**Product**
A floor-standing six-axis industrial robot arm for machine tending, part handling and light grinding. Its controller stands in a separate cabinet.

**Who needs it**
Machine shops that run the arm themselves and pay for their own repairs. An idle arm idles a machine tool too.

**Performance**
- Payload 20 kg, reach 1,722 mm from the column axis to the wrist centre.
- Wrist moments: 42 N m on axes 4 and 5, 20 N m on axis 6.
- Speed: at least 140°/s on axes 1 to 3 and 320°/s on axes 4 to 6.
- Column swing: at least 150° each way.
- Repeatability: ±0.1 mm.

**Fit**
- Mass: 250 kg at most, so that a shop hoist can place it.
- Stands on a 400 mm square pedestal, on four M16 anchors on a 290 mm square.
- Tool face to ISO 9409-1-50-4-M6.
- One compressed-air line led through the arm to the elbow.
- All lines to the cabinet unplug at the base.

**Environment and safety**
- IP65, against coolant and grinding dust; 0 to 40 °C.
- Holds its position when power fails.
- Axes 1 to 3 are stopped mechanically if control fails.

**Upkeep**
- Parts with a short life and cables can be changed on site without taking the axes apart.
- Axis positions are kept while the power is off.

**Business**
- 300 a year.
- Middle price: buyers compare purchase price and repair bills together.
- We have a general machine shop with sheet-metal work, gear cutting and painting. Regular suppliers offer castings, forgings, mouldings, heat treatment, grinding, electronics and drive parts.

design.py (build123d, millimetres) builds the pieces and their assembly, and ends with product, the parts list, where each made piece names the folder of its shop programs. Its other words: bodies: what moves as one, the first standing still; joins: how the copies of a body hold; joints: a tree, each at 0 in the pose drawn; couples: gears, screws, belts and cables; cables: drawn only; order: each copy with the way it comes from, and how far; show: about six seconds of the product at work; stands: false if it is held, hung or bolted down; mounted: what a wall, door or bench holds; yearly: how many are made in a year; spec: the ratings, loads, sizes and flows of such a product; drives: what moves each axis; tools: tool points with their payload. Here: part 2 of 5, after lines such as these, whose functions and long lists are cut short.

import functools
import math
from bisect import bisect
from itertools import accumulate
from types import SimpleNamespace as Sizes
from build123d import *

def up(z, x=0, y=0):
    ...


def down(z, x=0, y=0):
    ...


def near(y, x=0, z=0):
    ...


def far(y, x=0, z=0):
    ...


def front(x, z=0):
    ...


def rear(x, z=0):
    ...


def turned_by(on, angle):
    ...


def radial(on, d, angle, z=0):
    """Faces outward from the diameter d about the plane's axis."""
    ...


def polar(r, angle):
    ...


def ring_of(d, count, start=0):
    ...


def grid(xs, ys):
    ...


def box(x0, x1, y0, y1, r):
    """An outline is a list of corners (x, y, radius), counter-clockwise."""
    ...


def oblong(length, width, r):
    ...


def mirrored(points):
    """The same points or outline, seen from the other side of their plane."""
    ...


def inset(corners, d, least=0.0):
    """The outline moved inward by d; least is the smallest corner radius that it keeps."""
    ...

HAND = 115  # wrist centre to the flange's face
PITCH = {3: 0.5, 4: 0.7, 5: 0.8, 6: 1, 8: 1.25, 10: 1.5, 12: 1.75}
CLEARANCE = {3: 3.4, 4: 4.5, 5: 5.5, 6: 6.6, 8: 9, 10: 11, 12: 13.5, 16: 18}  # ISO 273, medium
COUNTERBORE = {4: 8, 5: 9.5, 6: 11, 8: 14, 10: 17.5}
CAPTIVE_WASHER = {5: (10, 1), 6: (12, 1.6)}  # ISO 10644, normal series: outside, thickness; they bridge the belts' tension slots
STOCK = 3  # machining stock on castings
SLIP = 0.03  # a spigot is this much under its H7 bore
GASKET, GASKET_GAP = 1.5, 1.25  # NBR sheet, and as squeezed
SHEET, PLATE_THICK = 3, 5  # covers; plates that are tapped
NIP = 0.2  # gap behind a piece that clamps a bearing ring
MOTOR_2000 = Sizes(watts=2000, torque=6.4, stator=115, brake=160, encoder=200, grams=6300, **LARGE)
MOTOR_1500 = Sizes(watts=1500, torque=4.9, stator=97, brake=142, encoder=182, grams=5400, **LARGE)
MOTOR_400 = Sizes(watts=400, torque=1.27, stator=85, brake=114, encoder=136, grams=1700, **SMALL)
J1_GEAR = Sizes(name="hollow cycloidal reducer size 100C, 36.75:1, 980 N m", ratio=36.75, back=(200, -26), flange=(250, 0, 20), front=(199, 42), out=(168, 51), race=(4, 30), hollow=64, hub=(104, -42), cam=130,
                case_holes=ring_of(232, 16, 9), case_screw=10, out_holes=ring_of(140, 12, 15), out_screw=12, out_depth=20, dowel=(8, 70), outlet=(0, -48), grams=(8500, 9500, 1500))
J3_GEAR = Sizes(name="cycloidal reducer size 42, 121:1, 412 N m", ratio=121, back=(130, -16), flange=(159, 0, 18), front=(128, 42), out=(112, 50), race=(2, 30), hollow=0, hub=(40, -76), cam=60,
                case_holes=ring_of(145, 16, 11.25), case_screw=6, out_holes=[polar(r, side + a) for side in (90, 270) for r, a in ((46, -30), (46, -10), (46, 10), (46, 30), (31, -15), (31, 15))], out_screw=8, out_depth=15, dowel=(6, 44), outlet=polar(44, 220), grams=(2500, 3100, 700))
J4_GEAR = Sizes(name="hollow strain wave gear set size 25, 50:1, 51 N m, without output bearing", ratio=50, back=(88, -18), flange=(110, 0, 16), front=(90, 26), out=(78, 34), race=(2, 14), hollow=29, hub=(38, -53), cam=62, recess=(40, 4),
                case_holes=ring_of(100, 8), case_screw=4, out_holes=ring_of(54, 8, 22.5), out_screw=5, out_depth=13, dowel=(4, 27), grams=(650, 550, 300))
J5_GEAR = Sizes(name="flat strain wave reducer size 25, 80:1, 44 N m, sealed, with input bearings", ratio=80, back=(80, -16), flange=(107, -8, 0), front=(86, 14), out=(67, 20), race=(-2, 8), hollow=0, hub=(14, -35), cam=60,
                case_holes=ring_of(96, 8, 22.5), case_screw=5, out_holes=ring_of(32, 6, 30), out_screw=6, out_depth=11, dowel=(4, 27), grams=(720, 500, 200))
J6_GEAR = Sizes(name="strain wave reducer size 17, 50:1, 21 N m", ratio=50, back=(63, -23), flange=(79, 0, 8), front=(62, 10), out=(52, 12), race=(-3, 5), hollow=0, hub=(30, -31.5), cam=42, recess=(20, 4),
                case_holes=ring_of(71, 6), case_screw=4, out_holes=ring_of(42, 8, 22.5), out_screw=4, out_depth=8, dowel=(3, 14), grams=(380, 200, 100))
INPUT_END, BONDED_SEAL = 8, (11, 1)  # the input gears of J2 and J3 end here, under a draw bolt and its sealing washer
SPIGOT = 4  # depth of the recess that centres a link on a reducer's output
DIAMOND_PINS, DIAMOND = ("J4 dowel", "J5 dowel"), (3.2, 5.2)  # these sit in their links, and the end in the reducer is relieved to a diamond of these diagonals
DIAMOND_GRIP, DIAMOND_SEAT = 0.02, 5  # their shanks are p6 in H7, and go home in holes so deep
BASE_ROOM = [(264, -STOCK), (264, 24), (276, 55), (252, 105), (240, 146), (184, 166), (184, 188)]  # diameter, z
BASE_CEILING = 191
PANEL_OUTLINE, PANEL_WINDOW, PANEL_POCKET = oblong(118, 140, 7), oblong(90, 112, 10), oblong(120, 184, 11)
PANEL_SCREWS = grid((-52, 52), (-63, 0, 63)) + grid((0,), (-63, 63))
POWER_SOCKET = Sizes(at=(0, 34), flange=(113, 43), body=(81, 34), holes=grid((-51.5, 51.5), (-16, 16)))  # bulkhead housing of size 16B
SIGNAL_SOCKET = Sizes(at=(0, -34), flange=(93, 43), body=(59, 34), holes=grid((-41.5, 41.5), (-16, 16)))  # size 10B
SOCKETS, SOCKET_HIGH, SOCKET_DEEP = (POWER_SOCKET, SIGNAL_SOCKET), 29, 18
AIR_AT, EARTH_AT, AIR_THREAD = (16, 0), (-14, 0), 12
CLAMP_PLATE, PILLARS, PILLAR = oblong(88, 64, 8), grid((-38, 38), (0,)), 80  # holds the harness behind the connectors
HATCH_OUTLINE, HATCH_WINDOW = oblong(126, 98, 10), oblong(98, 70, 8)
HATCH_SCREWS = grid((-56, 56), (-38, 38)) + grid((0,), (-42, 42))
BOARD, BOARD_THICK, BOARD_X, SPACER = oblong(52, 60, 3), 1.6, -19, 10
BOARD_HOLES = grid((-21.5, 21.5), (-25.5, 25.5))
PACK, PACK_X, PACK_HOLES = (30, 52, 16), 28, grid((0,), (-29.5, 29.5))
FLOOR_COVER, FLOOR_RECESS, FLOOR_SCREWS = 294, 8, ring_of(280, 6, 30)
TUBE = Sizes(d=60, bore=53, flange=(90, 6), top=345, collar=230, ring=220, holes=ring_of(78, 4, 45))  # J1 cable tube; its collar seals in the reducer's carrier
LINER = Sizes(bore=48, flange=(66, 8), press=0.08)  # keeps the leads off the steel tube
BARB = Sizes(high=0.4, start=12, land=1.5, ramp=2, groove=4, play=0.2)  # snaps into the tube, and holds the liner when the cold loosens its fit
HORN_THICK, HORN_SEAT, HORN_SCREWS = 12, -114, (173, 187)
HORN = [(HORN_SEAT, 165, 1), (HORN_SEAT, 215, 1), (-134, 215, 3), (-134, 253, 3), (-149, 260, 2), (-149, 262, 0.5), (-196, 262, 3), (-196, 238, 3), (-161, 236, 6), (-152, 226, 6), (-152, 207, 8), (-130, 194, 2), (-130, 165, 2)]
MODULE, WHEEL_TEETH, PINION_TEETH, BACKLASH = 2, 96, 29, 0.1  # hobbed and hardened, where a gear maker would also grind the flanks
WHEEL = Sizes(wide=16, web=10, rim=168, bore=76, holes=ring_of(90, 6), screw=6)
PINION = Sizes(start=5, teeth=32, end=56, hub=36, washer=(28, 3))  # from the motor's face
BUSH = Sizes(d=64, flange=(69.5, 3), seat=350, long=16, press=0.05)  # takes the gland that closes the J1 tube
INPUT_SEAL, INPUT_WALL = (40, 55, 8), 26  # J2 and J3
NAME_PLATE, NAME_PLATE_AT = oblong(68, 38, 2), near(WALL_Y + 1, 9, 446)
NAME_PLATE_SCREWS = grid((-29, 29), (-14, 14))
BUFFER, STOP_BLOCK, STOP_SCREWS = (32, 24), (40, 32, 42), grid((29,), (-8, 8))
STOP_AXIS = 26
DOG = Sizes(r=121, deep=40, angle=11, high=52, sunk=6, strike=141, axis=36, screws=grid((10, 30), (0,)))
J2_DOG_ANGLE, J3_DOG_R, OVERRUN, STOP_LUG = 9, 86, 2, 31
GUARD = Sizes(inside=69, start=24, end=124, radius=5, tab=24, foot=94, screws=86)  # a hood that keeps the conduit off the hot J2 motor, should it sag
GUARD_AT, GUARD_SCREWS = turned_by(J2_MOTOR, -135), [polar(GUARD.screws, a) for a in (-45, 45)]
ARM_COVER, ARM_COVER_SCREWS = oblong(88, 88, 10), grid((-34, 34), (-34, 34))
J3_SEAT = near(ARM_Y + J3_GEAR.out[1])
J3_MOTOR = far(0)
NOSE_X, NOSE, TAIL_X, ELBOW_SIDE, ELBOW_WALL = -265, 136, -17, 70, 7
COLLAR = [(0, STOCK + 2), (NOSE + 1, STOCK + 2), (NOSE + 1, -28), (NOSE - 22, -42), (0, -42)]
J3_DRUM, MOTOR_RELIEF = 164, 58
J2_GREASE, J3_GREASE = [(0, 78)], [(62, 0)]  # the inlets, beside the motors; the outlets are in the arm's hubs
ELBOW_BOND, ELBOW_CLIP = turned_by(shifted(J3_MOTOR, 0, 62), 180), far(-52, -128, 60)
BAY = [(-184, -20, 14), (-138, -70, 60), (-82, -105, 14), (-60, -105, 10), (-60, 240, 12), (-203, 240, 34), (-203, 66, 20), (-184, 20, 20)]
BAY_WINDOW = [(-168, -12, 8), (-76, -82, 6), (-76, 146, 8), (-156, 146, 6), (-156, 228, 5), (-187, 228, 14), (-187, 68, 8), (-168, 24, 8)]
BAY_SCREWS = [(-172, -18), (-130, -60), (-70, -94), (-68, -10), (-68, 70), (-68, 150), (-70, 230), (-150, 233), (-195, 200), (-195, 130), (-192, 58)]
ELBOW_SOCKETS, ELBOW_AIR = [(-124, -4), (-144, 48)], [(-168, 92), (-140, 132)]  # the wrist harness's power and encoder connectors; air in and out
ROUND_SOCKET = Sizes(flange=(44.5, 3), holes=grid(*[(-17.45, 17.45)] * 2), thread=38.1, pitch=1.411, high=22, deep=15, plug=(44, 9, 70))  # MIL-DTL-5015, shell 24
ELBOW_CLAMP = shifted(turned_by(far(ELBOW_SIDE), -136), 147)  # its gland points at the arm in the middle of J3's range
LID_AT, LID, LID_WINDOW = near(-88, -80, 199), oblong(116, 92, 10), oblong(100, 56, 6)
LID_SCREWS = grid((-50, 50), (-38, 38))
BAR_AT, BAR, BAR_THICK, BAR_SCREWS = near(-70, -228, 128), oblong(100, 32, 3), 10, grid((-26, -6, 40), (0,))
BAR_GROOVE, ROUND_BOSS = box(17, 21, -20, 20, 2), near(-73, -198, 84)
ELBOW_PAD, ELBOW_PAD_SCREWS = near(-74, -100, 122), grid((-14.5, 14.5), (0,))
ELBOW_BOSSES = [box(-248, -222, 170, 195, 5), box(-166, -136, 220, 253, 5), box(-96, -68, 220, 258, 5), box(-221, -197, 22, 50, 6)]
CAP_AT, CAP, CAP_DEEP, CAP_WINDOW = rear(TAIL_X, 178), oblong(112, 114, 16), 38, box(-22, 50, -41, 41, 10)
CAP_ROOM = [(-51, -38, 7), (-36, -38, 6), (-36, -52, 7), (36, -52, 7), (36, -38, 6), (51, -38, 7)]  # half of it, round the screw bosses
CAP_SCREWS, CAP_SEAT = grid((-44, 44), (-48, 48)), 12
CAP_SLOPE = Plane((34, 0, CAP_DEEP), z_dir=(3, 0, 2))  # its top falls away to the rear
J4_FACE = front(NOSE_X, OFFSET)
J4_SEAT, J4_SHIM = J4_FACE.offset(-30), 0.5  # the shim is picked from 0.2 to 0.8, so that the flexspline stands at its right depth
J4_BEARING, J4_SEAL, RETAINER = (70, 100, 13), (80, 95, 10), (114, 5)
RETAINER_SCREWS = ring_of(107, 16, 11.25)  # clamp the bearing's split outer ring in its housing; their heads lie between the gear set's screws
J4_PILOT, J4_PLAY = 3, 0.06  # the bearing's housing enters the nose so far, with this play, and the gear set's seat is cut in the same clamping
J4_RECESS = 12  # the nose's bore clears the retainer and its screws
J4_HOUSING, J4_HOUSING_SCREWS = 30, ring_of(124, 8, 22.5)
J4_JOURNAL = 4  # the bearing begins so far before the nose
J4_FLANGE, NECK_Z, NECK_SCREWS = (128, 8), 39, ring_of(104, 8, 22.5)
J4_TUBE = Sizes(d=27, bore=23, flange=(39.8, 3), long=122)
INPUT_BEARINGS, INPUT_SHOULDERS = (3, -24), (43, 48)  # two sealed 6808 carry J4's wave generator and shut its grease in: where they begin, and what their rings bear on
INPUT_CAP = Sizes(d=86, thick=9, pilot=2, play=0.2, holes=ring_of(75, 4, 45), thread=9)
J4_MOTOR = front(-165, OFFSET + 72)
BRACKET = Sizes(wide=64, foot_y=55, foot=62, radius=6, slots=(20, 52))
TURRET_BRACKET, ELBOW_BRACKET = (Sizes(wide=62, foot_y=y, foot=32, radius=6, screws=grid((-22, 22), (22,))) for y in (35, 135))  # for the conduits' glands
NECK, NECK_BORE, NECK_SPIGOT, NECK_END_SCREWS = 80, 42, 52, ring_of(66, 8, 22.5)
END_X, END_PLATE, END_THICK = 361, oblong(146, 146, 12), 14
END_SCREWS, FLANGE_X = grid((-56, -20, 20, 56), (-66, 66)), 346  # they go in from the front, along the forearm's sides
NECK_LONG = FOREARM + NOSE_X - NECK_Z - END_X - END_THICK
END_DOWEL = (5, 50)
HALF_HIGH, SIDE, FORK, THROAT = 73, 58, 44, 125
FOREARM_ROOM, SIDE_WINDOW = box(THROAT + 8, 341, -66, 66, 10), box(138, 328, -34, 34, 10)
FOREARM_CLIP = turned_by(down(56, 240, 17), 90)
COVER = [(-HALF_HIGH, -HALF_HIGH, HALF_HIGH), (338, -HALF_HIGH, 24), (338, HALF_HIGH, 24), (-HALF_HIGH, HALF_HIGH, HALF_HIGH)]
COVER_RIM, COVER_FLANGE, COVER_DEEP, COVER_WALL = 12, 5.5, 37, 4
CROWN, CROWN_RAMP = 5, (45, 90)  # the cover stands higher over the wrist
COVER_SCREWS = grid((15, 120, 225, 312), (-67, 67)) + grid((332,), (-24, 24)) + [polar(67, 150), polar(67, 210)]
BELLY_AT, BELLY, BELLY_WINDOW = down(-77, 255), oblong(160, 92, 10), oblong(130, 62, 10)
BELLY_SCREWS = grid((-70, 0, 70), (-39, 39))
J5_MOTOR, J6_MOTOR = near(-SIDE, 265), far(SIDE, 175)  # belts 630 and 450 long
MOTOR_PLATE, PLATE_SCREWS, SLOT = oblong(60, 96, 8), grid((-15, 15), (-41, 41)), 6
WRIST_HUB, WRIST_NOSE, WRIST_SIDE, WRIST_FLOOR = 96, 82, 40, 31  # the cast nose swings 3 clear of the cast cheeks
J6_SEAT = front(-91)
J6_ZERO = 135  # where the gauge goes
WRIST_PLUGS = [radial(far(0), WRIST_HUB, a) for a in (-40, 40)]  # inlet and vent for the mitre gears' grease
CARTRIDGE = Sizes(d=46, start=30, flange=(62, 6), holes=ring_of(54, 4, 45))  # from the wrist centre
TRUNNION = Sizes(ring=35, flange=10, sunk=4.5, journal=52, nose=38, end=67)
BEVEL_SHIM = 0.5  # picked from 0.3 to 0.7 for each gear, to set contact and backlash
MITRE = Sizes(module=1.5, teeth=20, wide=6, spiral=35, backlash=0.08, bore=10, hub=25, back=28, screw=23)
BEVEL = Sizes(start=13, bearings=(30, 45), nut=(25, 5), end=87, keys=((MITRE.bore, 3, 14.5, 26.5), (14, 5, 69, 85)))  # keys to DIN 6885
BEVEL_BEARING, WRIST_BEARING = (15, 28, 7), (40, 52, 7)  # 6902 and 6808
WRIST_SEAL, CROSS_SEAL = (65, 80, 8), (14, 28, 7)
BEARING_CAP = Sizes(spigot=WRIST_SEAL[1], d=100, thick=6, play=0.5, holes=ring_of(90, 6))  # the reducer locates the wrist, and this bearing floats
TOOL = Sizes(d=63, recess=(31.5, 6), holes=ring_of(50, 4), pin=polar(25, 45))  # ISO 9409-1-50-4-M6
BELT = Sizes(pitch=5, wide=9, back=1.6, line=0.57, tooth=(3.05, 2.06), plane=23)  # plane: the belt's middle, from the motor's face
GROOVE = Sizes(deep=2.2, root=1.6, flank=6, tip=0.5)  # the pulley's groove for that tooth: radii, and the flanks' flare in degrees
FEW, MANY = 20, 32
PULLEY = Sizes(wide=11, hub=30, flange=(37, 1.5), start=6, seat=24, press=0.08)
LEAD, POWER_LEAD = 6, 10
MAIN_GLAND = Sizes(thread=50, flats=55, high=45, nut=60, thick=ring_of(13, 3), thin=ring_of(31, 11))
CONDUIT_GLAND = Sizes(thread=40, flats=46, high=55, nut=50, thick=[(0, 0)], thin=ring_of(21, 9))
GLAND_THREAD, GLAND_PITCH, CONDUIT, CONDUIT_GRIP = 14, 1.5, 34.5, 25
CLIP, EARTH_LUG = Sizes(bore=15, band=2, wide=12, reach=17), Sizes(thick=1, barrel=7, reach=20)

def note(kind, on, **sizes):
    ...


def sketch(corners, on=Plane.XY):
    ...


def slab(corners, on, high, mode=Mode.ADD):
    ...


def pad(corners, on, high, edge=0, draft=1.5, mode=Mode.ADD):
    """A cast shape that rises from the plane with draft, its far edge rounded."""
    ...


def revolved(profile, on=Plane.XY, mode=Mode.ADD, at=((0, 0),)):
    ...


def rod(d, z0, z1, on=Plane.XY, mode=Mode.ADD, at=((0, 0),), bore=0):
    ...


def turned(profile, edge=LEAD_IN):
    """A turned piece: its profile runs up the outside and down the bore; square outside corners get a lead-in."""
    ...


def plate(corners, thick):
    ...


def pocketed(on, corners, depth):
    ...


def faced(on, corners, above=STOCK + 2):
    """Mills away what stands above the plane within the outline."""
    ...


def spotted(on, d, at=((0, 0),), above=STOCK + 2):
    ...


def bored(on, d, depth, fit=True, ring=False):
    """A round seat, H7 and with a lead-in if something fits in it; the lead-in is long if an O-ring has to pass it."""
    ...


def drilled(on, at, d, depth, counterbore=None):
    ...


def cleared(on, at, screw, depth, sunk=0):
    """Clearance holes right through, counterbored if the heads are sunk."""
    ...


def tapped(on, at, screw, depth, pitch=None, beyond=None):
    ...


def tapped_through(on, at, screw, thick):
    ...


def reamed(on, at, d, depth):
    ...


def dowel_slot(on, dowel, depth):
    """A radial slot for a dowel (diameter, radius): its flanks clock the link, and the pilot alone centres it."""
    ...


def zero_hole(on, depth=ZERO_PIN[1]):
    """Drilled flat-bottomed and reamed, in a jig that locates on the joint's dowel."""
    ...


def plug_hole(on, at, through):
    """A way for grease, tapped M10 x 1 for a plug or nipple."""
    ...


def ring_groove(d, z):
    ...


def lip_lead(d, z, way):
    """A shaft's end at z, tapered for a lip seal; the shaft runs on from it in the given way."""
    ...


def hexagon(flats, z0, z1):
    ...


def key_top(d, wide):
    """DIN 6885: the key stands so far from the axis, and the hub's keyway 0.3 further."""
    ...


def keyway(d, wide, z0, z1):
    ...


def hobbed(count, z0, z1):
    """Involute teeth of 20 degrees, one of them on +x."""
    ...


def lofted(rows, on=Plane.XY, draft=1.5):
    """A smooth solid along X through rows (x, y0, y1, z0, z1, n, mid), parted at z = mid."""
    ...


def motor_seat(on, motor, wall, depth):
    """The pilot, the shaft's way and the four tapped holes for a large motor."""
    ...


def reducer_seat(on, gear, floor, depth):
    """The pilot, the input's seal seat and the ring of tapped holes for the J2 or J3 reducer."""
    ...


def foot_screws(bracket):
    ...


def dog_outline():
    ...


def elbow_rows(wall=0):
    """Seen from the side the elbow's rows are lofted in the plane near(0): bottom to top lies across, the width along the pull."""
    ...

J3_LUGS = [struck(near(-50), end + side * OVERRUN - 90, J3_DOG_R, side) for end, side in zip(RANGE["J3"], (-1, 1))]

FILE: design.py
@functools.cache
def elbow_skin():
    with BuildPart() as ends:  # gives the nose and the tail their draft
        for side in (1, -1):
            pad(box(NOSE_X - STOCK - 1, TAIL_X + STOCK + 1, -120, 280, 4), near(0), side * 72, draft=1.5)
    with BuildPart() as skin:
        add(lofted(elbow_rows(), near(0)))
        revolved(COLLAR, J4_FACE)
        add(ends.part, mode=Mode.INTERSECT)
        pad(BAY, near(-2), -(ELBOW_SIDE + STOCK + 2), draft=1.2)
        pad(BAY[:4] + [(-60, 40, 10), (-184, 40, 10)], near(-2), 26, edge=9, draft=2)
        pad(box(-MOTOR_RELIEF - 2, 120, -130, MOTOR_RELIEF + 2, 14), near(ELBOW_SIDE + 10), ELBOW_SIDE + 10 - STOCK, draft=1.2, mode=Mode.SUBTRACT)
        revolved([(0, -STOCK), (J3_DRUM + 3, -STOCK), (J3_DRUM + 4, 0), (J3_DRUM - 1, STOCK - J3_SEAT.origin.Y), (0, STOCK - J3_SEAT.origin.Y)], near(0))
        pad(inset(LID, -2), LID_AT.offset(LID_AT.origin.Y), STOCK - LID_AT.origin.Y, draft=1.2)
        pad(box(-34, 52, -18, 18, 6), BAR_AT.offset(-14), 14 + STOCK, draft=5)
        pad(oblong(60, 28, 13), ELBOW_PAD.offset(-10), 12, draft=8)
        revolved([(0, -12), (30, -12), (26, -1), (24, 0), (0, 0)], ROUND_BOSS)
        for lug in J3_LUGS:  # each with a web to the drum
            pad(box(-22, 18, -STOP_LUG / 2, STOP_LUG / 2, 4), lug, 66, edge=2)
            pad(box(-46, 0, 2 - STOP_LUG / 2, STOP_LUG / 2 - 2, 4), lug, 32, edge=2)
        for side in (1, -1):
            pad(box(TAIL_X - 24, TAIL_X + STOCK + 2, 118, 238, 4), near(0), side * 61, edge=2)  # the rear cap's flange
            for boss in ELBOW_BOSSES:
                pad(boss, near(0), side * 15, edge=3, draft=3)
    return skin.part


@functools.cache
def elbow_cores():
    """The room for the J4 drive and the harness, and the room behind the J3 reducer."""
    with BuildPart() as room:
        add(lofted(elbow_rows(ELBOW_WALL)[2:], near(0)))
        slab(box(NOSE_X + 44, TAIL_X - 14, -120, 280, 0), near(ELBOW_SIDE - 13.5), 140, Mode.INTERSECT)
        slab(box(-MOTOR_RELIEF - 10, 120, -130, MOTOR_RELIEF + 10, 20), near(80), 88, Mode.SUBTRACT)
        slab(box(-158, -104, 150, 260, 4), near(80), 80 - BRACKET.foot_y + 18, Mode.SUBTRACT)  # the ledge for the motor bracket
        for lug in J3_LUGS:
            slab(box(-50, 24, -STOP_LUG / 2 - 6, STOP_LUG / 2 + 6, 10), lug.offset(3), 20, Mode.SUBTRACT)
        revolved([(0, -14), (24, -14), (14, 0), (0, 0)], ELBOW_CLIP, Mode.SUBTRACT)
        slab(BAY_WINDOW, near(ELBOW_SIDE + STOCK + 1), ELBOW_SIDE + 12)
        rod(J3_DRUM - 2, -8, 100, near(0), Mode.SUBTRACT)
        slab(LID_WINDOW, LID_AT.offset(STOCK + 1), -60)
        slab(CAP_WINDOW, CAP_AT.offset(STOCK + 3), -40)
        revolved([(0, -52), (84, -52), (84, -27), (J4_GEAR.flange[0] - 6, -27), (J4_GEAR.flange[0] - 6, STOCK + 1), (0, STOCK + 1)], J4_FACE)
    with BuildPart() as drum:
        floor = J3_SEAT.origin.Y + INPUT_WALL + STOCK
        revolved([(0, J3_SEAT.origin.Y - STOCK - 1), (40, J3_SEAT.origin.Y - STOCK - 1), (40, floor), (J3_GEAR.back[0] + 14, floor), (J3_GEAR.back[0] + 14, -30), (J3_GEAR.back[0] - 6, -20), (J3_GEAR.back[0] - 6, STOCK + 1), (0, STOCK + 1)], J3_SEAT)
    return room.part, drum.part


BRACKET_SEAT = far(BRACKET.foot_y, J4_MOTOR.origin.X, J4_MOTOR.origin.Z)


def make_elbow_housing():
    with BuildPart() as elbow:
        add(elbow_skin())
        add(elbow_cores(), mode=Mode.SUBTRACT)
        spotted(J3_SEAT, J3_DRUM + 8)
        reducer_seat(J3_SEAT, J3_GEAR, -J3_SEAT.origin.Y - INPUT_WALL, 14)
        faced(LID_AT, inset(LID, -8))
        tapped(LID_AT, LID_SCREWS, 4, 9)
        faced(BAR_AT, box(-48, 58, -24, 24, 11))
        tapped_through(BAR_AT, BAR_SCREWS, 5, 9)
        faced(ELBOW_PAD, oblong(68, 36, 11))
        tapped_through(ELBOW_PAD, ELBOW_PAD_SCREWS, 6, 14)
        faced(far(ELBOW_SIDE), box(-220, -48, -256, 122, 11))
        tapped(far(ELBOW_SIDE), mirrored(BAY_SCREWS), 4, 8.5)
        pocketed(BRACKET_SEAT.offset(ELBOW_SIDE - BRACKET.foot_y), box(-14, 70, -35, 50, 5.5), ELBOW_SIDE - BRACKET.foot_y)
        tapped(BRACKET_SEAT, grid(BRACKET.slots, (0,)), 6, 13)
        faced(J3_MOTOR, box(-55, 100, -55, 100, 12))
        motor_seat(J3_MOTOR, MOTOR_1500, (46, INPUT_WALL), 18)
        plug_hole(J3_MOTOR, J3_GREASE, INPUT_WALL + STOCK + 1)
        tapped(ELBOW_BOND, ((0, 0),), 5, 10.5)
        tapped(ELBOW_CLIP, ((0, 0),), 5, 9.5, beyond=1.5)
        zero_hole(radial(J3_SEAT, J3_DRUM, 0, -9))
        spotted(J4_FACE, NOSE + 10)
        bored(J4_FACE, RETAINER[0], J4_RECESS)
        floor = J4_SEAT.offset(-J4_SHIM)
        bored(J4_FACE.offset(-J4_RECESS), J4_GEAR.flange[0], floor.origin.X - NOSE_X - J4_RECESS)
        bored(floor, J4_GEAR.back[0] + 2, 16 - J4_SHIM, fit=False)
        tapped(J4_FACE, J4_HOUSING_SCREWS, 5, 13)
        tapped(floor, J4_GEAR.case_holes, J4_GEAR.case_screw, 10, beyond=1.5)
        faced(CAP_AT, box(-68, 72, -74, 74, 11), above=7)
        tapped(CAP_AT, CAP_SCREWS, 4, 9.2, beyond=1.2)
    return elbow.part


@functools.cache
def forearm_skin():
    half = HALF_HIGH + 1.5
    with BuildPart() as skin:
        for side in (1, -1):
            pad([(-half, -half, half), (END_X - 6, -half, 4), (END_X - 6, half, 4), (-half, half, half)], near(0), side * (SIDE + STOCK))
            pad(box(FLANGE_X - STOCK - 1, END_X + STOCK + 1, -half - 0.5, half + 0.5, 4), near(0), side * END_PLATE[2][1], edge=2)
            pad(box(172, 338, BELLY_AT.origin.Z - STOCK - 1, -60, 4), near(0), side * 49, edge=2)
    return skin.part


@functools.cache
def forearm_cores():
    """The room for the two motors, and the gap of the fork."""
    with BuildPart() as room:
        slab(FOREARM_ROOM, near(FORK - 2), 2 * FORK - 4)
        fillet(room.edges().filter_by(Plane.XZ), 6)
        slab(SIDE_WINDOW, near(SIDE + STOCK + 1), 2 * (SIDE + STOCK + 1))
        slab(BELLY_WINDOW, BELLY_AT.offset(STOCK + 2), -24)
        rod(NECK_SPIGOT - 8, -30, STOCK + 2, rear(END_X))
        revolved([(0, -12), (22, -12), (14, 0), (0, 0)], FOREARM_CLIP, Mode.SUBTRACT)
    with BuildPart() as fork:
        slab(box(-100, THROAT, -FORK, FORK, 12), up(-90), 180)
        rod(J5_GEAR.front[0] - 6, 0, SIDE + STOCK + 1, near(0))
        rod(BEARING_CAP.spigot - 6, 0, SIDE + STOCK + 1, far(0))
    return room.part, fork.part


def make_forearm():
    with BuildPart() as forearm:
        add(forearm_skin())
        add(forearm_cores(), mode=Mode.SUBTRACT)
        for side, motor, bore in ((near(-SIDE), J5_MOTOR, J5_GEAR.front[0]), (far(SIDE), J6_MOTOR, BEARING_CAP.spigot)):
            faced(side, box(-90, FLANGE_X, -90, 90, 11), above=END_PLATE[2][1] - SIDE + 1)
            bored(side, bore, SIDE - FORK + 1, ring=True)
            tapped(side, COVER_SCREWS, 4, 8.5)
            tapped(motor, PLATE_SCREWS, 5, 9)
        tapped_through(near(-SIDE), J5_GEAR.case_holes, J5_GEAR.case_screw, SIDE - FORK)
        tapped(far(SIDE), BEARING_CAP.holes, 4, 8.5)
        faced(rear(END_X), oblong(170, 170, 11))
        bored(rear(END_X), NECK_SPIGOT, 22)
        cleared(rear(END_X), END_SCREWS, 6, END_X - FLANGE_X)
        dowel_slot(rear(END_X), END_DOWEL, 9)
        faced(BELLY_AT, oblong(172, 116, 11))
        tapped(BELLY_AT, BELLY_SCREWS, 4, 8.5)
        tapped(FOREARM_CLIP, ((0, 0),), 5, 9.5, beyond=1.5)
        zero_hole(down(-HALF_HIGH, 0, (SIDE + FORK) / 2))
    return forearm.part


def crowned(corners, z, top, edge):
    """The cover's dome, from z to the top; it rises by a ramp to the crown."""
    (x0, x1), high = CROWN_RAMP, top + CROWN
    with BuildPart() as dome:
        pad(corners, up(z), high + 1 - z, draft=3)
        slab([(-90, high, 0), (x0, high, 40), (x1, top, 40), (360, top, 0), (360, high + 2, 0), (-90, high + 2, 0)], near(90), 180, Mode.SUBTRACT)
        roof = dome.faces().filter_by(lambda face: face.normal_at().Z > 0.9)
        fillet([e for e in roof.edges() if sum(e in face.edges() for face in roof) == 1], edge)
    return dome.part


@functools.cache
def side_cover_skin():
    with BuildPart() as skin:
        pad(COVER, up(-2), COVER_FLANGE + 2, edge=1.5)
        add(crowned(inset(COVER, COVER_RIM, 20), COVER_FLANGE - 2, COVER_DEEP, 16))
        fillet(skin.faces().filter_by(Plane.XY).sort_by(Axis.Z)[1].inner_wires()[0].edges(), 2)
    return skin.part


@functools.cache
def side_cover_core():
    return crowned(inset(COVER, COVER_RIM + COVER_WALL - 0.4, 16), -3, COVER_DEEP - COVER_WALL, 12)


def make_side_cover():
    with BuildPart() as cover:
        add(side_cover_skin())
        add(side_cover_core(), mode=Mode.SUBTRACT)
        faced(down(0), inset(COVER, -12))
        drilled(up(COVER_FLANGE + 1), COVER_SCREWS, CLEARANCE[4], COVER_FLANGE + 1.5, (COUNTERBORE[4], 2.5))
    return cover.part


@functools.cache
def rear_cap_skin():
    with BuildPart() as skin:
        pad(CAP, up(-2), CAP_DEEP + 2, draft=3)
        split(bisect_by=CAP_SLOPE, keep=Keep.BOTTOM)
        roof = skin.faces().filter_by(lambda face: face.normal_at().Z > 0.3)
        fillet(roof.edges(), 7)
    return skin.part


@functools.cache
def rear_cap_core():
    with BuildPart() as core:
        pad(CAP_ROOM + [(-x, -y, r) for x, y, r in CAP_ROOM], up(-3), CAP_DEEP - 2, edge=4, draft=3)
        split(bisect_by=CAP_SLOPE.offset(-5), keep=Keep.BOTTOM)
    return core.part


def make_rear_cap():
    with BuildPart() as cap:
        add(rear_cap_skin())
        add(rear_cap_core(), mode=Mode.SUBTRACT)
        faced(down(0), inset(CAP, -12))
        cleared(up(CAP_DEEP + 1), CAP_SCREWS, 4, CAP_DEEP + 1, sunk=CAP_DEEP + 1 - CAP_SEAT)
    return cap.part


@functools.cache
def wrist_skin():
    side, end = WRIST_SIDE + STOCK, -J6_SEAT.origin.X + STOCK
    with BuildPart() as ends:  # gives the three faces their draft
        for way in (1, -1):
            pad(box(-end - 1, 60, -side - 1, side + 1, 0), up(0), way * 60)
    with BuildPart() as skin:
        revolved([(0, -side - 2), (WRIST_HUB - 12, -side - 2), (WRIST_HUB, 4 - side), (WRIST_HUB, side - 4), (WRIST_HUB - 12, side + 2), (0, side + 2)], far(0))
        revolved([(0, 0), (WRIST_NOSE - 10, 0), (WRIST_NOSE, 30), (WRIST_NOSE, end + 2), (0, end + 2)], front(0))
        add(ends.part, mode=Mode.INTERSECT)
    return skin.part


@functools.cache
def wrist_core():
    with BuildPart() as core:
        rod(CARTRIDGE.d - 6, STOCK - WRIST_FLOOR, WRIST_SIDE + 6, far(0))
        revolved([(0, 0), (CARTRIDGE.d - 10, 0), (CARTRIDGE.d - 10, WRIST_SIDE + STOCK), (J6_GEAR.back[0] - 6, WRIST_SIDE + STOCK), (J6_GEAR.back[0] - 6, 6 - J6_SEAT.origin.X), (0, 6 - J6_SEAT.origin.X)], front(0))
    return core.part


def make_wrist_body():
    with BuildPart() as wrist:
        add(wrist_skin())
        add(wrist_core(), mode=Mode.SUBTRACT)
        for side in (near(-WRIST_SIDE), far(WRIST_SIDE)):
            spotted(side, WRIST_HUB + 8)
        recess = SIDE - J5_GEAR.out[1]
        bored(near(-WRIST_SIDE), J5_GEAR.out[0], WRIST_SIDE - recess)
        cleared(near(-recess), J5_GEAR.out_holes, J5_GEAR.out_screw, recess - WRIST_FLOOR)
        reamed(near(-recess), dowel_at(J5_GEAR), J5_GEAR.dowel[0], DIAMOND_SEAT)
        bored(far(WRIST_SIDE), CARTRIDGE.d, WRIST_SIDE + WRIST_FLOOR, ring=True)
        tapped(far(WRIST_SIDE), CARTRIDGE.holes, 4, 9.5)
        spotted(J6_SEAT, WRIST_NOSE + 8)
        bored(J6_SEAT, J6_GEAR.back[0], -J6_SEAT.origin.X - WRIST_SIDE, ring=True)
        bored(front(-WRIST_SIDE), CARTRIDGE.d, WRIST_SIDE - 6)
        tapped(front(-WRIST_SIDE), CARTRIDGE.holes, 4, 9.5)
        tapped(J6_SEAT, J6_GEAR.case_holes, J6_GEAR.case_screw, 9.5)
        for port in WRIST_PLUGS:
            plug_hole(port, ((0, 0),), (WRIST_HUB - CARTRIDGE.d) / 2 + 2)
        zero_hole(down(-WRIST_HUB / 2, 0, 28))
        zero_hole(radial(J6_SEAT, WRIST_NOSE, J6_ZERO, -18))
    return wrist.part


def dowel_at(gear):
    return [(gear.dowel[1], 0)]


# ---------------------------------------------------------------- covers, plates and gaskets
def cover(corners, screws, screw, thick=SHEET):
    plate(corners, thick)
    cleared(up(thick), screws, screw, thick)


def gasket(corners, window, screws, screw):
    with BuildPart() as seal:
        cover(corners, screws, screw, GASKET)
        pocketed(up(GASKET), window, GASKET)
    return seal.part


def socket_gasket(socket):
    return gasket(oblong(*socket.flange, 4), oblong(*socket.body, 2), socket.holes, 4)


def make_socket_gasket():
    return socket_gasket(SIGNAL_SOCKET)


def make_power_gasket():
    return socket_gasket(POWER_SOCKET)


def make_floor_gasket():
    return gasket(*(oblong(d, d, d / 2) for d in (FLOOR_COVER, BASE_ROOM[0][0])), FLOOR_SCREWS, 5)


def make_floor_cover():
    with BuildPart() as floor:
        cover(oblong(FLOOR_COVER, FLOOR_COVER, FLOOR_COVER / 2), FLOOR_SCREWS, 5)
    return floor.part


SOCKET_SCREWS = [(socket.at[0] + u, socket.at[1] + v) for socket in SOCKETS for u, v in socket.holes]


def air_holes(at):
    tapped(up(PLATE_THICK), at, AIR_THREAD, PLATE_THICK + 3, pitch=1, beyond=2)


def make_connector_plate():
    with BuildPart() as panel:
        cover(PANEL_OUTLINE, PANEL_SCREWS, 5, PLATE_THICK)
        for socket in SOCKETS:
            pocketed(up(PLATE_THICK, *socket.at), oblong(socket.body[0] + 1, socket.body[1] + 1, 2), PLATE_THICK)
        tapped_through(up(PLATE_THICK), PILLARS, 6, PLATE_THICK)
        tapped_through(up(PLATE_THICK), SOCKET_SCREWS, 4, PLATE_THICK)
        tapped_through(up(PLATE_THICK), [EARTH_AT], 5, PLATE_THICK)
        air_holes([AIR_AT])
    return panel.part


def gland_hole(gland):
    drilled(up(PLATE_THICK), ((0, 0),), gland.thread + 0.4, PLATE_THICK)


def make_clamp_plate():
    with BuildPart() as clamp:
        cover(CLAMP_PLATE, PILLARS, 6, PLATE_THICK)
        gland_hole(MAIN_GLAND)
    return clamp.part


def make_connector_gasket():
    return gasket(PANEL_OUTLINE, PANEL_WINDOW, PANEL_SCREWS, 5)


STANDOFFS = [(BOARD_X + x, y) for x, y in BOARD_HOLES] + [(PACK_X + x, y) for x, y in PACK_HOLES]


def make_battery_cover():
    with BuildPart() as hatch:
        cover(HATCH_OUTLINE, HATCH_SCREWS, 5)
        reamed(up(SHEET), STANDOFFS, 4.2, SHEET + 1)
    return hatch.part


def make_battery_gasket():
    return gasket(HATCH_OUTLINE, HATCH_WINDOW, HATCH_SCREWS, 5)


def make_battery_board():
    with BuildPart() as board:
        plate(BOARD, BOARD_THICK)
        drilled(up(BOARD_THICK), BOARD_HOLES, 3.2, BOARD_THICK)
    return board.part


def make_name_plate():
    with BuildPart() as tag:
        cover(NAME_PLATE, NAME_PLATE_SCREWS, 3, 1)
    return tag.part


def make_arm_cover():
    with BuildPart() as lid:
        cover(ARM_COVER, ARM_COVER_SCREWS, 5, PLATE_THICK)
        gland_hole(CONDUIT_GLAND)
    return lid.part


def make_elbow_cover():
    with BuildPart() as lid:
        cover(mirrored(BAY), mirrored(BAY_SCREWS), 4, PLATE_THICK)
        for x, y in mirrored(ELBOW_SOCKETS):
            drilled(up(PLATE_THICK, x, y), ((0, 0),), ROUND_SOCKET.thread + 0.4, PLATE_THICK)
            tapped_through(up(PLATE_THICK, x, y), ROUND_SOCKET.holes, 3, PLATE_THICK)
        tapped_through(Plane(far(ELBOW_SIDE - PLATE_THICK).location.inverse() * turned_by(ELBOW_CLAMP, 90).location), foot_screws(ELBOW_BRACKET), 6, PLATE_THICK)
        air_holes(mirrored(ELBOW_AIR))
    return lid.part


def make_elbow_lid():
    with BuildPart() as lid:
        cover(LID, LID_SCREWS, 4)
    return lid.part


def make_lid_gasket():
    return gasket(LID, LID_WINDOW, LID_SCREWS, 4)


def make_j4_shim():
    outside, inside = J4_GEAR.flange[0] - 0.5, J4_GEAR.back[0] + 2
    with BuildPart() as shim:
        cover(oblong(outside, outside, outside / 2), J4_GEAR.case_holes, J4_GEAR.case_screw, J4_SHIM)
        drilled(up(J4_SHIM), ((0, 0),), inside, J4_SHIM)
    return shim.part


def make_bevel_shim():
    outside = CARTRIDGE.flange[0]
    with BuildPart() as shim:
        cover(oblong(outside, outside, outside / 2), CARTRIDGE.holes, 4, BEVEL_SHIM)
        drilled(up(BEVEL_SHIM), ((0, 0),), CARTRIDGE.d + 0.4, BEVEL_SHIM)
    return shim.part


def make_forearm_hatch():
    with BuildPart() as hatch:
        cover(BELLY, BELLY_SCREWS, 4)
    return hatch.part


def slots(on, at, screw, turn=0):
    """Slots that let a motor slide to tension its belt."""
    for x, y in at:
        pocketed(turned_by(Plane(on.from_local_coords((x, y, 0)), on.x_dir, on.z_dir), turn), oblong(CLEARANCE[screw] + SLOT, CLEARANCE[screw], CLEARANCE[screw] / 2), PLATE_THICK)


def small_motor_seat():
    drilled(up(PLATE_THICK), ((0, 0),), MOTOR_400.pilot[0] + 0.4, PLATE_THICK)
    tapped_through(up(PLATE_THICK), ring_of(MOTOR_400.circle, 4, 45), MOTOR_400.screw, PLATE_THICK)

def make_motor_plate():
    with BuildPart() as mount:
        plate(MOTOR_PLATE, PLATE_THICK)
        small_motor_seat()
        slots(up(PLATE_THICK), PLATE_SCREWS, 5)
    return mount.part


def angle_bracket(size):
    """An angle: one leg lies on z = 0, and its foot runs down from the edge at +y."""
    t, r, y, half = PLATE_THICK, size.radius, size.foot_y, size.wide / 2
    slab([(-half, 0, 0), (y, 0, r), (y, -size.foot, 0), (y + t, -size.foot, 0), (y + t, t, r + t), (-half, t, 0)], Plane.YZ.offset(-half), size.wide)


def make_motor_bracket():
    with BuildPart() as bracket:
        angle_bracket(BRACKET)
        small_motor_seat()
        slots(far(BRACKET.foot_y + PLATE_THICK), grid((0,), BRACKET.slots), 6)
    return bracket.part


def gland_bracket(size):
    with BuildPart() as bracket:
        angle_bracket(size)
        gland_hole(CONDUIT_GLAND)
        cleared(far(size.foot_y + PLATE_THICK), size.screws, 6, PLATE_THICK)
    return bracket.part


def make_turret_bracket():
    return gland_bracket(TURRET_BRACKET)


def make_elbow_bracket():
    return gland_bracket(ELBOW_BRACKET)


def make_motor_guard():
    """Five flats that follow the motor's, and two tabs that stand on z = 0."""
    t, r, inside = SHEET, GUARD.radius, GUARD.inside

    def flats(d, radius):
        return [(-GUARD.tab, -d, 0), *((*polar(d / math.cos(math.pi / 8), a), radius) for a in (-67.5, -22.5, 22.5, 67.5)), (-GUARD.tab, d, 0)]

    tab = [(inside, GUARD.start, 0), (inside, 0, r + t), (GUARD.foot, 0, 0), (GUARD.foot, t, 0), (inside + t, t, r), (inside + t, GUARD.start, 0)]
    with BuildPart() as guard:
        slab(flats(inside + t, r + t) + flats(inside, r)[::-1], up(GUARD.start), GUARD.end - GUARD.start)
        for a in (-45, 45):
            slab(tab, Plane(Rot(0, 0, a) * near(GUARD.tab / 2).location), GUARD.tab)
        cleared(up(t), GUARD_SCREWS, 5, t)
    return guard.part


def make_stop_horn():
    with BuildPart() as horn:
        plate(mirrored(HORN), HORN_THICK)
        cleared(Plane((HORN[-1][0], 0, HORN_THICK / 2), (0, -1, 0), (-1, 0, 0)), grid(HORN_SCREWS, (0,)), 6, HORN_SEAT - HORN[-1][0])
    return horn.part


# ---------------------------------------------------------------- milled blocks
def make_stop_block():
    long, wide, high = STOP_BLOCK
    with BuildPart() as block:
        plate(box(0, long, -wide / 2, wide / 2, 3), high)
        cleared(up(high), STOP_SCREWS, 8, high)
        tapped(front(0, STOP_AXIS), ((0, 0),), 8, 13)
    return block.part


def dog_face(side):
    """Where a buffer stands on one of the dog's flanks."""
    x, y = polar(DOG.strike, side * DOG.angle)
    return Plane((x - DOG.r, y, DOG.axis), (0, 0, 1), (*polar(1, side * (DOG.angle + 90)), 0))


def make_stop_dog():
    with BuildPart() as dog:
        plate(dog_outline(), DOG.high)
        cleared(up(DOG.high), DOG.screws, 12, DOG.high)
        for side in (1, -1):
            tapped(dog_face(side), ((0, 0),), 8, 13)
    return dog.part


def make_index_bar():
    with BuildPart() as bar:
        plate(BAR, BAR_THICK)
        pocketed(up(BAR_THICK), BAR_GROOVE, 2)
        cleared(up(BAR_THICK), BAR_SCREWS, 5, BAR_THICK, sunk=5.5)
    return bar.part


def make_end_plate():
    with BuildPart() as end:
        plate(END_PLATE, END_THICK)
        bored(up(END_THICK), NECK_SPIGOT, END_THICK)
        tapped_through(down(0), END_SCREWS, 6, END_THICK)
        cleared(down(0), NECK_END_SCREWS, 6, END_THICK, sunk=7)
        reamed(down(0), [(END_DOWEL[1], 0)], END_DOWEL[0], 9)
    return end.part


# ---------------------------------------------------------------- turned pieces
BARB_D = TUBE.bore + 2 * BARB.high


def make_j1_cable_tube():
    (flange, thick), pilot = TUBE.flange, J1_GEAR.hollow - SLIP
    ring, collar, long = (z - BASE_CEILING for z in (TUBE.ring, TUBE.collar, TUBE.top))
    with BuildPart() as tube:
        turned([(TUBE.bore, -thick), (flange, -thick), (flange, 0), (pilot, 0), (pilot, collar), (TUBE.d - SLIP, collar), *lip_lead(TUBE.d - SLIP, long, -1), (TUBE.bore, long)])
        ring_groove(J1_GEAR.hollow, ring)
        rod(BARB_D + BARB.play, 0, BARB.groove, up(BARB.start - BARB.play - thick), Mode.SUBTRACT)
        cleared(down(-thick), TUBE.holes, 5, thick)
    return tube.part


def make_j1_liner():
    """Its flange lies under the tube's, and its mouth flares like a bell."""
    (flange, thick), d, long = LINER.flange, TUBE.bore + LINER.press, TUBE.top - BASE_CEILING + TUBE.flange[1]
    bell = [(LINER.bore + 2 * wide, z - thick) for wide, z in ((0, 12), (1, 6), (3.5, 2), (7, 0))]
    crest = BARB.start + BARB.land
    with BuildPart() as liner:
        turned([bell[-1], (flange, -thick), (flange, 0), (BARB_D, 0), (BARB_D, crest), (d, crest + BARB.ramp), (d, long), (LINER.bore, long), *bell[:-1]])
        rod(flange, 0, BARB.start, mode=Mode.SUBTRACT, bore=TUBE.bore - BARB.play)
    return liner.part


def make_gland_bush():
    """Pressed into the dome from below, and threaded right through for the gland."""
    (flange, thick), d, thread = BUSH.flange, BUSH.d + BUSH.press, MAIN_GLAND.thread
    with BuildPart() as bush:
        turned([(thread, -thick), (flange, -thick), (flange, 0), (d, 0), (d, BUSH.long), (thread, BUSH.long)])
    return bush.part


def make_centre_gear():
    tip = MODULE * (WHEEL_TEETH + 2)
    with BuildPart() as gear:
        turned([(WHEEL.bore, 0), (tip, 0), (tip, WHEEL.wide), (WHEEL.rim, WHEEL.wide), (WHEEL.rim - 12, WHEEL.web), (WHEEL.bore, WHEEL.web)])
        cleared(down(0), WHEEL.holes, WHEEL.screw, WHEEL.web)
        hobbed(WHEEL_TEETH, 0, WHEEL.wide)
    return gear.part


def make_j1_pinion():
    tip, bore = MODULE * (PINION_TEETH + 2), MOTOR_2000.shaft[0]
    with BuildPart() as pinion:
        turned([(bore, PINION.start), (PINION.hub, PINION.start), (PINION.hub, PINION.teeth), (tip, PINION.teeth), (tip, PINION.end), (bore, PINION.end)])
        keyway(bore, MOTOR_2000.key[0], PINION.start, PINION.end)
        hobbed(PINION_TEETH, PINION.teeth, PINION.end)
    return pinion.part


def make_pinion_washer():
    d, thick = PINION.washer
    with BuildPart() as washer:
        turned([(CLEARANCE[6], 0), (d, 0), (d, thick), (CLEARANCE[6], thick)])
    return washer.part


def make_j4_housing():
    seal_z, pilot = J4_JOURNAL + J4_BEARING[2], RETAINER[0] - J4_PLAY
    with BuildPart() as housing:
        turned([(J4_BEARING[1], NIP - J4_PILOT), (pilot, NIP - J4_PILOT), (pilot, 0), (NOSE, 0), (NOSE, J4_HOUSING), (J4_SEAL[0] + 4, J4_HOUSING), (J4_SEAL[0] + 4, seal_z + J4_SEAL[2]), (J4_SEAL[1], seal_z + J4_SEAL[2]), (J4_SEAL[1], seal_z), (J4_BEARING[1], seal_z)])
        cleared(up(J4_HOUSING), J4_HOUSING_SCREWS, 5, J4_HOUSING, sunk=6)
        tapped(down(NIP - J4_PILOT), RETAINER_SCREWS, 3, 8)
        zero_hole(radial(Plane.XY, NOSE, 90, J4_HOUSING - 10))
    return housing.part


def make_j4_retainer():
    d, thick = RETAINER
    with BuildPart() as retainer:
        turned([(92, -J4_PILOT - thick), (d - 0.2, -J4_PILOT - thick), (d - 0.2, -J4_PILOT), (J4_BEARING[1] - SLIP, -J4_PILOT), (J4_BEARING[1] - SLIP, J4_JOURNAL), (92, J4_JOURNAL)])
        cleared(down(-J4_PILOT - thick), RETAINER_SCREWS, 3, thick)
    return retainer.part


def make_j4_input_cap():
    """Centred in the back of the gear set's case, which lies on z = 0; it carries the wave generator's rear bearing."""
    seat, cap, pilot = WRIST_BEARING[1], INPUT_CAP, J4_GEAR.cam + 1 - SLIP
    floor = J4_GEAR.back[1] - INPUT_BEARINGS[1] + cap.play
    with BuildPart() as input_cap:
        turned([(seat, -cap.pilot), (pilot, -cap.pilot), (pilot, 0), (cap.d, 0), (cap.d, cap.thick), (INPUT_SHOULDERS[1], cap.thick), (INPUT_SHOULDERS[1], floor), (seat, floor)])
        cleared(up(cap.thick), cap.holes, 4, cap.thick)
    return input_cap.part


def make_j4_shaft():
    (flange, thick), spigot, bore = J4_FLANGE, J4_GEAR.recess[0], J4_TUBE.d + 0.1
    shoulder, floor = J4_JOURNAL + J4_BEARING[2], NECK_Z - SPIGOT - J4_TUBE.flange[1]
    with BuildPart() as shaft:
        turned([(bore, 1), (spigot - SLIP, 1), (spigot - SLIP, J4_JOURNAL + NIP), (J4_BEARING[0], J4_JOURNAL + NIP), (J4_BEARING[0], shoulder), *lip_lead(J4_SEAL[0], shoulder, 1), (J4_SEAL[0], NECK_Z - thick),
                (flange, NECK_Z - thick), (flange, NECK_Z), (spigot, NECK_Z), (spigot, floor), (bore, floor)])
        cleared(up(NECK_Z), J4_GEAR.out_holes, J4_GEAR.out_screw, NECK_Z - J4_JOURNAL, sunk=11)
        tapped_through(up(NECK_Z), NECK_SCREWS, 6, thick)
        reamed(down(J4_JOURNAL + NIP), dowel_at(J4_GEAR), J4_GEAR.dowel[0], DIAMOND_SEAT)
        reamed(up(NECK_Z), [(END_DOWEL[1], 0)], END_DOWEL[0], 4.5)
        zero_hole(radial(Plane.XY, flange, 90, NECK_Z - thick / 2))
    return shaft.part


def make_j4_cable_tube():
    flange, thick = J4_TUBE.flange
    with BuildPart() as tube:
        turned([(J4_TUBE.bore, -J4_TUBE.long), (J4_TUBE.d, -J4_TUBE.long), (J4_TUBE.d, -thick), (flange, -thick), (flange, 0), (J4_TUBE.bore, 0)])
    return tube.part


def make_neck():
    (flange, thick), spigot, end = J4_FLANGE, J4_GEAR.recess[0] - SLIP, NECK_LONG + END_THICK + SPIGOT
    with BuildPart() as neck:
        turned([(30, -SPIGOT), (spigot, -SPIGOT), (spigot, 0), (flange, 0), (flange, thick - 3), (flange - 6, thick), (NECK + 12, thick), (NECK + 4, thick + 4), (NECK, thick + 12), (NECK, NECK_LONG),
                (NECK_SPIGOT - SLIP, NECK_LONG), (NECK_SPIGOT - SLIP, end), (NECK_BORE, end), (NECK_BORE, 22), (30, 16)])
        cleared(down(0), NECK_SCREWS, 6, thick)
        dowel_slot(down(0), END_DOWEL, 4.5)
        tapped(up(NECK_LONG), NECK_END_SCREWS, 6, 12)
    return neck.part


def pitch_d(teeth):
    return teeth * BELT.pitch / math.pi


def rim_d(teeth):
    return round(pitch_d(teeth) - 2 * BELT.line, 2)


def groove_outline(teeth):
    """The groove on +x: from the rim over a tip radius, down a flaring flank, round the root and out again."""
    r, flare = rim_d(teeth) / 2, math.radians(GROOVE.flank)
    root = GROOVE.root * math.tan(math.pi / 4 - flare / 2)
    mouth = root + GROOVE.deep * math.tan(flare)
    x = math.sqrt(r * r - mouth * mouth)
    beyond = mouth + 1.5 * GROOVE.tip
    half = [(r + 3, beyond, 0), (x - (beyond - mouth) * mouth / x, beyond, 0), (x, mouth, GROOVE.tip), (r - GROOVE.deep, root, GROOVE.root)]
    return half + mirrored(half)


def grooved(teeth, z0, z1):
    gap = groove_outline(teeth)
    extrude([sketch(gap, turned_by(up(z0), 360 * k / teeth)) for k in range(teeth)], z1 - z0, dir=(0, 0, 1), mode=Mode.SUBTRACT)
    note("grooves", up(z1), count=teeth, corners=gap, depth=z1 - z0)


def set_screw_plane(hub, z):
    return Plane((hub / 2, 0, z), (0, 0, 1), (1, 0, 0))


def make_small_pulley():
    """Its teeth are centred on z = 0, and its hub lies behind them."""
    half, (flange, thick), bore = PULLEY.wide / 2, PULLEY.flange, MOTOR_400.shaft[0]
    back = PULLEY.start - BELT.plane
    with BuildPart() as pulley:
        turned([(bore, back), (PULLEY.hub, back), (PULLEY.hub, -half - thick), (flange, -half - thick), (flange, -half), (rim_d(FEW), -half), (rim_d(FEW), half), (PULLEY.seat + PULLEY.press, half), (PULLEY.seat + PULLEY.press, half + thick), (bore, half + thick)], edge=0.3)
        grooved(FEW, -half, half)
        keyway(bore, MOTOR_400.key[0], back, half + thick)
        tapped(set_screw_plane(PULLEY.hub, back + 5), ((0, 0),), 4, 7.5, beyond=1.2)
    return pulley.part


def make_pulley_flange():
    flange, thick = PULLEY.flange
    with BuildPart() as washer:
        turned([(PULLEY.seat, 0), (flange, 0), (flange, thick), (PULLEY.seat, thick)], edge=0.3)
    return washer.part


def plain_pulley(teeth, bore, hub, long):
    """It has no flanges, so that the belt slides on from the side; the motor's pulley guides the belt."""
    half, rim = PULLEY.wide / 2, rim_d(teeth)
    turned([(bore, -half - long), (hub, -half - long), (hub, -half - (rim - hub) / 2), (rim, -half), (rim, half), (bore, half)], edge=0.3)
    grooved(teeth, -half, half)
    tapped(set_screw_plane(hub, -half - long / 2), ((0, 0),), 4, 7.5, beyond=1.2)


J4_PULLEY_HUB, WRIST_PULLEY_HUB = (47, 9), (PULLEY.hub, 6.5)


def make_j4_pulley():
    with BuildPart() as pulley:
        plain_pulley(MANY, J4_GEAR.hub[0], *J4_PULLEY_HUB)
    return pulley.part


def make_wrist_pulley():
    with BuildPart() as pulley:
        plain_pulley(FEW, J5_GEAR.hub[0], *WRIST_PULLEY_HUB)
        keyway(J5_GEAR.hub[0], 5, -PULLEY.wide / 2 - WRIST_PULLEY_HUB[1], PULLEY.wide / 2)
    return pulley.part


CARTRIDGE_SEAT = WRIST_SIDE + BEVEL_SHIM


def bearing_sleeve(outside):
    """A pilot and the seats for a bevel shaft's two bearings, with the given outside beyond the shim. z counts from the wrist centre."""
    (_, seat, wide), (first, second), d = BEVEL_BEARING, BEVEL.bearings, CARTRIDGE.d - SLIP
    turned([(seat, CARTRIDGE.start), (d, CARTRIDGE.start), (d, CARTRIDGE_SEAT), *outside, (seat, outside[-1][1]), (seat, second), (seat - 4, second), (seat - 4, first + wide), (seat, first + wide)])


def make_cartridge():
    """Carries the shaft that drives the J6 reducer."""
    (flange, thick), nose, end = CARTRIDGE.flange, TRUNNION.nose, BEVEL.bearings[1] + BEVEL_BEARING[2]
    with BuildPart() as cartridge:
        bearing_sleeve([(flange, CARTRIDGE_SEAT), (flange, CARTRIDGE_SEAT + thick), (nose, CARTRIDGE_SEAT + thick), (nose, end)])
        cleared(up(CARTRIDGE_SEAT + thick), CARTRIDGE.holes, 4, thick)
    return cartridge.part


def make_trunnion():
    """Carries the cross shaft and its seal inside, and the wrist's seal and bearing outside."""
    track, (journal, _, wide), top, start = WRIST_SEAL[0], WRIST_BEARING, CARTRIDGE_SEAT + TRUNNION.flange, TRUNNION.journal
    with BuildPart() as trunnion:
        bearing_sleeve([(track, CARTRIDGE_SEAT), (track, top - 2), (track - 2, top), (journal + 4, top), (journal + 4, start), (journal, start), (journal, start + wide), (TRUNNION.nose, start + wide + 2), (TRUNNION.nose, TRUNNION.end)])
        ring_groove(CARTRIDGE.d, TRUNNION.ring)
        cleared(up(top), CARTRIDGE.holes, 4, TRUNNION.flange, sunk=TRUNNION.sunk)
    return trunnion.part


BEVEL_THREAD = [{"male": True, "d": BEVEL_BEARING[0], "pitch": 1, "from": [0, 0, 59], "to": [0, 0, 52]}]


def make_bevel_shaft():
    """z counts from the apex of its gear."""
    (journal, _, wide), (first, second), gear, seat = BEVEL_BEARING, BEVEL.bearings, MITRE.bore - 0.02, CROSS_SEAL[0] - 0.02
    thread_end = second + wide + BEVEL.nut[1] + 2
    with BuildPart() as shaft:
        turned([(0, BEVEL.start), (gear, BEVEL.start), (gear, MITRE.back), (journal + 4, MITRE.back), (journal + 4, first), (journal, first), (journal, thread_end), (seat, thread_end + 0.5),
                (seat, BEVEL.end - 2), (seat - 2, BEVEL.end), (0, BEVEL.end)], edge=0.3)
        for d, key_wide, z0, z1 in BEVEL.keys:
            pocketed(rear(d / 2), box(z0, z1, -key_wide / 2, key_wide / 2, key_wide / 2), d / 2 + key_wide - key_top(d, key_wide))
    return shaft.part


def make_bearing_spacer():
    """Stands between a bevel shaft's inner rings, so that the nut is drawn up on solid metal."""
    (journal, _, wide), (first, second) = BEVEL_BEARING, BEVEL.bearings
    with BuildPart() as spacer:
        turned([(journal + 0.1, 0), (journal + 4, 0), (journal + 4, second - first - wide), (journal + 0.1, second - first - wide)], edge=0.3)
    return spacer.part


def make_bearing_cap():
    (_, seat, wide), thick, start = WRIST_BEARING, BEARING_CAP.thick, TRUNNION.journal - SIDE
    floor = start + wide + BEARING_CAP.play
    with BuildPart() as cap:
        turned([(seat, start), (BEARING_CAP.spigot - SLIP, start), (BEARING_CAP.spigot - SLIP, 0), (BEARING_CAP.d, 0), (BEARING_CAP.d, thick), (seat - 4, thick), (seat - 4, floor), (seat, floor)])
        cleared(up(thick), BEARING_CAP.holes, 4, thick)
    return cap.part


TOOL_THICK = HAND + J6_SEAT.origin.X - J6_GEAR.out[1]


def make_tool_flange():
    """ISO 9409-1-50-4-M6."""
    spigot, (recess, deep) = J6_GEAR.recess[0] - SLIP, TOOL.recess
    with BuildPart() as flange:
        turned([(10, -3), (spigot, -3), (spigot, 0), (TOOL.d, 0), (TOOL.d, TOOL_THICK), (recess, TOOL_THICK), (recess, TOOL_THICK - deep), (10, TOOL_THICK - deep)])
        cleared(up(TOOL_THICK), J6_GEAR.out_holes, J6_GEAR.out_screw, TOOL_THICK, sunk=6)
        tapped_through(up(TOOL_THICK), TOOL.holes, 6, TOOL_THICK)
        reamed(up(TOOL_THICK), [TOOL.pin], 6, 7)
        dowel_slot(down(0), J6_GEAR.dowel, 3.5)
        zero_hole(radial(Plane.XY, TOOL.d, J6_ZERO, TOOL_THICK / 2), 4)
    return flange.part


# ---------------------------------------------------------------- bought parts
def threads(on, at, d, depth, pitch=None, male=False):
    """Thread entries for tapped holes that go into the plane."""
    return [{"male": male, "d": d, "pitch": pitch or PITCH[d], "from": list(on.from_local_coords((x, y, 0))), "to": list(on.from_local_coords((x, y, -depth)))} for x, y in at]


@functools.cache
def make_screw(standard, d, long):
    """ISO 4762 cap screw, the same with a captive washer to ISO 10644, ISO 7380 button screw, or a headless ISO 4026 set screw or DIN 906 plug."""
    if standard == "ISO10644":
        return make_washer_screw(d, long)
    tip = min(0.12 * d, 0.6)
    shank = [(0, -long), (d - 2 * tip, -long), (d, tip - long), (d, 0)]
    if standard == "ISO4762":
        head, high, socket = {3: 5.5, 4: 7, 5: 8.5, 6: 10, 8: 13, 10: 16, 12: 18}[d], d, {3: 2.5, 4: 3, 5: 4, 6: 5, 8: 6, 10: 8, 12: 10}[d]
        top = [(head, 0), (head, 0.9 * high), (0.9 * head, high)]
    elif standard == "ISO7380":
        head, high, socket = {3: 5.7, 4: 7.6, 5: 9.5, 6: 10.5}[d], 0.55 * d, {3: 2, 4: 2.5, 5: 3, 6: 4}[d]
        top = [(head, 0), (head, 0.15 * high), (0.9 * head, 0.45 * high), (0.52 * head, high)]
    else:
        high, socket, top = 0, d / 2, []
    with BuildPart() as screw:
        revolved([*shank, *top, (0, high)])
        with BuildSketch(up(high)):
            RegularPolygon(socket / 2, 6, major_radius=False)
        extrude(amount=-0.55 * (high or d), mode=Mode.SUBTRACT)
    return screw.part


def make_washer_screw(d, long):
    outside, thick = CAPTIVE_WASHER[d]
    with BuildPart() as screw:
        rod(outside, 0, thick)
        add(Pos(0, 0, thick) * make_screw("ISO4762", d, long))
    return screw.part


def make_dowel(d, long, relieved=False):
    shank = d + DIAMOND_GRIP if relieved else d
    with BuildPart() as dowel:
        turned([(0, 0), (shank, 0), (shank, long), (0, long)], edge=d / 10)
        if relieved:  # two lands stay, a slip fit, square to the line to the pilot
            x, y = (diagonal / 2 for diagonal in DIAMOND)
            with BuildSketch():
                Circle(d)
                Polygon((x, 0), (0, y), (-x, 0), (0, -y), mode=Mode.SUBTRACT)
            extrude(amount=long / 2, mode=Mode.SUBTRACT)
            rod(2 * d, 0, long / 2, mode=Mode.SUBTRACT, bore=d - SLIP)
    return dowel.part


def make_standoff():
    """Blind, so that no water comes through the cover; its hexagon head, which is clinched flush into the sheet, is left out."""
    with BuildPart() as standoff:
        rod(4.2, 0, SPACER)
        rod(3, SPACER - 6, SPACER, mode=Mode.SUBTRACT)
    return standoff.part


def make_earth_nut():
    """ISO 4032 M5."""
    with BuildPart() as nut:
        with BuildSketch():
            RegularPolygon(4, 6, major_radius=False)
            Circle(2.5, mode=Mode.SUBTRACT)
        extrude(amount=4.7)
    return nut.part


def make_gland(size):
    """Body, sealing ring, insert and cap are drawn as one, simplified. The insert is slit, so that each lead is laid in from the side."""
    with BuildPart() as gland:
        revolved([(0, -GLAND_THREAD), (size.thread, -GLAND_THREAD), (size.thread, 0), (size.flats - 1, 0), (size.flats - 1, size.high - 6), (size.flats - 7, size.high), (0, size.high)])
        hexagon(size.flats, 0, 7)
        hexagon(size.flats, 16, size.high - 12)
        rod(POWER_LEAD, -GLAND_THREAD, size.high, at=size.thick, mode=Mode.SUBTRACT)
        rod(LEAD, -GLAND_THREAD, size.high, at=size.thin, mode=Mode.SUBTRACT)
        if size is CONDUIT_GLAND:
            rod(CONDUIT, size.high - CONDUIT_GRIP, size.high, mode=Mode.SUBTRACT)
    return gland.part


def make_gland_nut(size):
    with BuildPart() as nut:
        hexagon(size.nut, 0, 6)
        rod(size.thread, 0, 6, mode=Mode.SUBTRACT)
    return nut.part


def make_pillar():
    with BuildPart() as pillar:
        hexagon(10, 0, PILLAR)
        rod(6, -PLATE_THICK, 0)
        rod(6, PILLAR - 12, PILLAR, mode=Mode.SUBTRACT)
    return pillar.part


def make_lead_clip():
    """Its loop lies along y, and its screw at the origin draws it shut."""
    outside = CLIP.bore + 2 * CLIP.band
    loop = near(0, CLIP.reach, outside / 2)
    with BuildPart() as clip:
        slab(box(-6, CLIP.reach, -CLIP.wide / 2, CLIP.wide / 2, 0), up(0), CLIP.band - 0.5)
        rod(outside, -CLIP.wide / 2, CLIP.wide / 2, loop, bore=CLIP.bore)
        rod(CLEARANCE[5], 0, CLIP.band, mode=Mode.SUBTRACT)
    return clip.part


def make_earth_lug():
    """Its teeth bite into the casting; they are left out."""
    with BuildPart() as lug:
        slab([(-5, -5, 5), (5, -5, 3), (11, -2, 0), (11, 2, 0), (5, 5, 3), (-5, 5, 5)], up(0), EARTH_LUG.thick)
        rod(EARTH_LUG.barrel, 9, EARTH_LUG.reach, rear(0, EARTH_LUG.barrel / 2 + 0.2))
        rod(5.3, 0, EARTH_LUG.thick, mode=Mode.SUBTRACT)
    return lug.part


def make_bonded_seal():
    d, thick = BONDED_SEAL
    with BuildPart() as seal:
        rod(d, 0, thick, bore=6)
    return seal.part


def make_round_socket():
    """Its flange lies behind the cover, on z = 0."""
    size, (square, thick) = ROUND_SOCKET, ROUND_SOCKET.flange
    with BuildPart() as socket:
        slab(oblong(square, square, 4), up(0), -thick)
        rod(size.thread, 0, size.high)
        rod(size.thread - 5, -size.deep, -thick)
        rod(CLEARANCE[3], -thick, 0, at=size.holes, mode=Mode.SUBTRACT)
    return socket.part
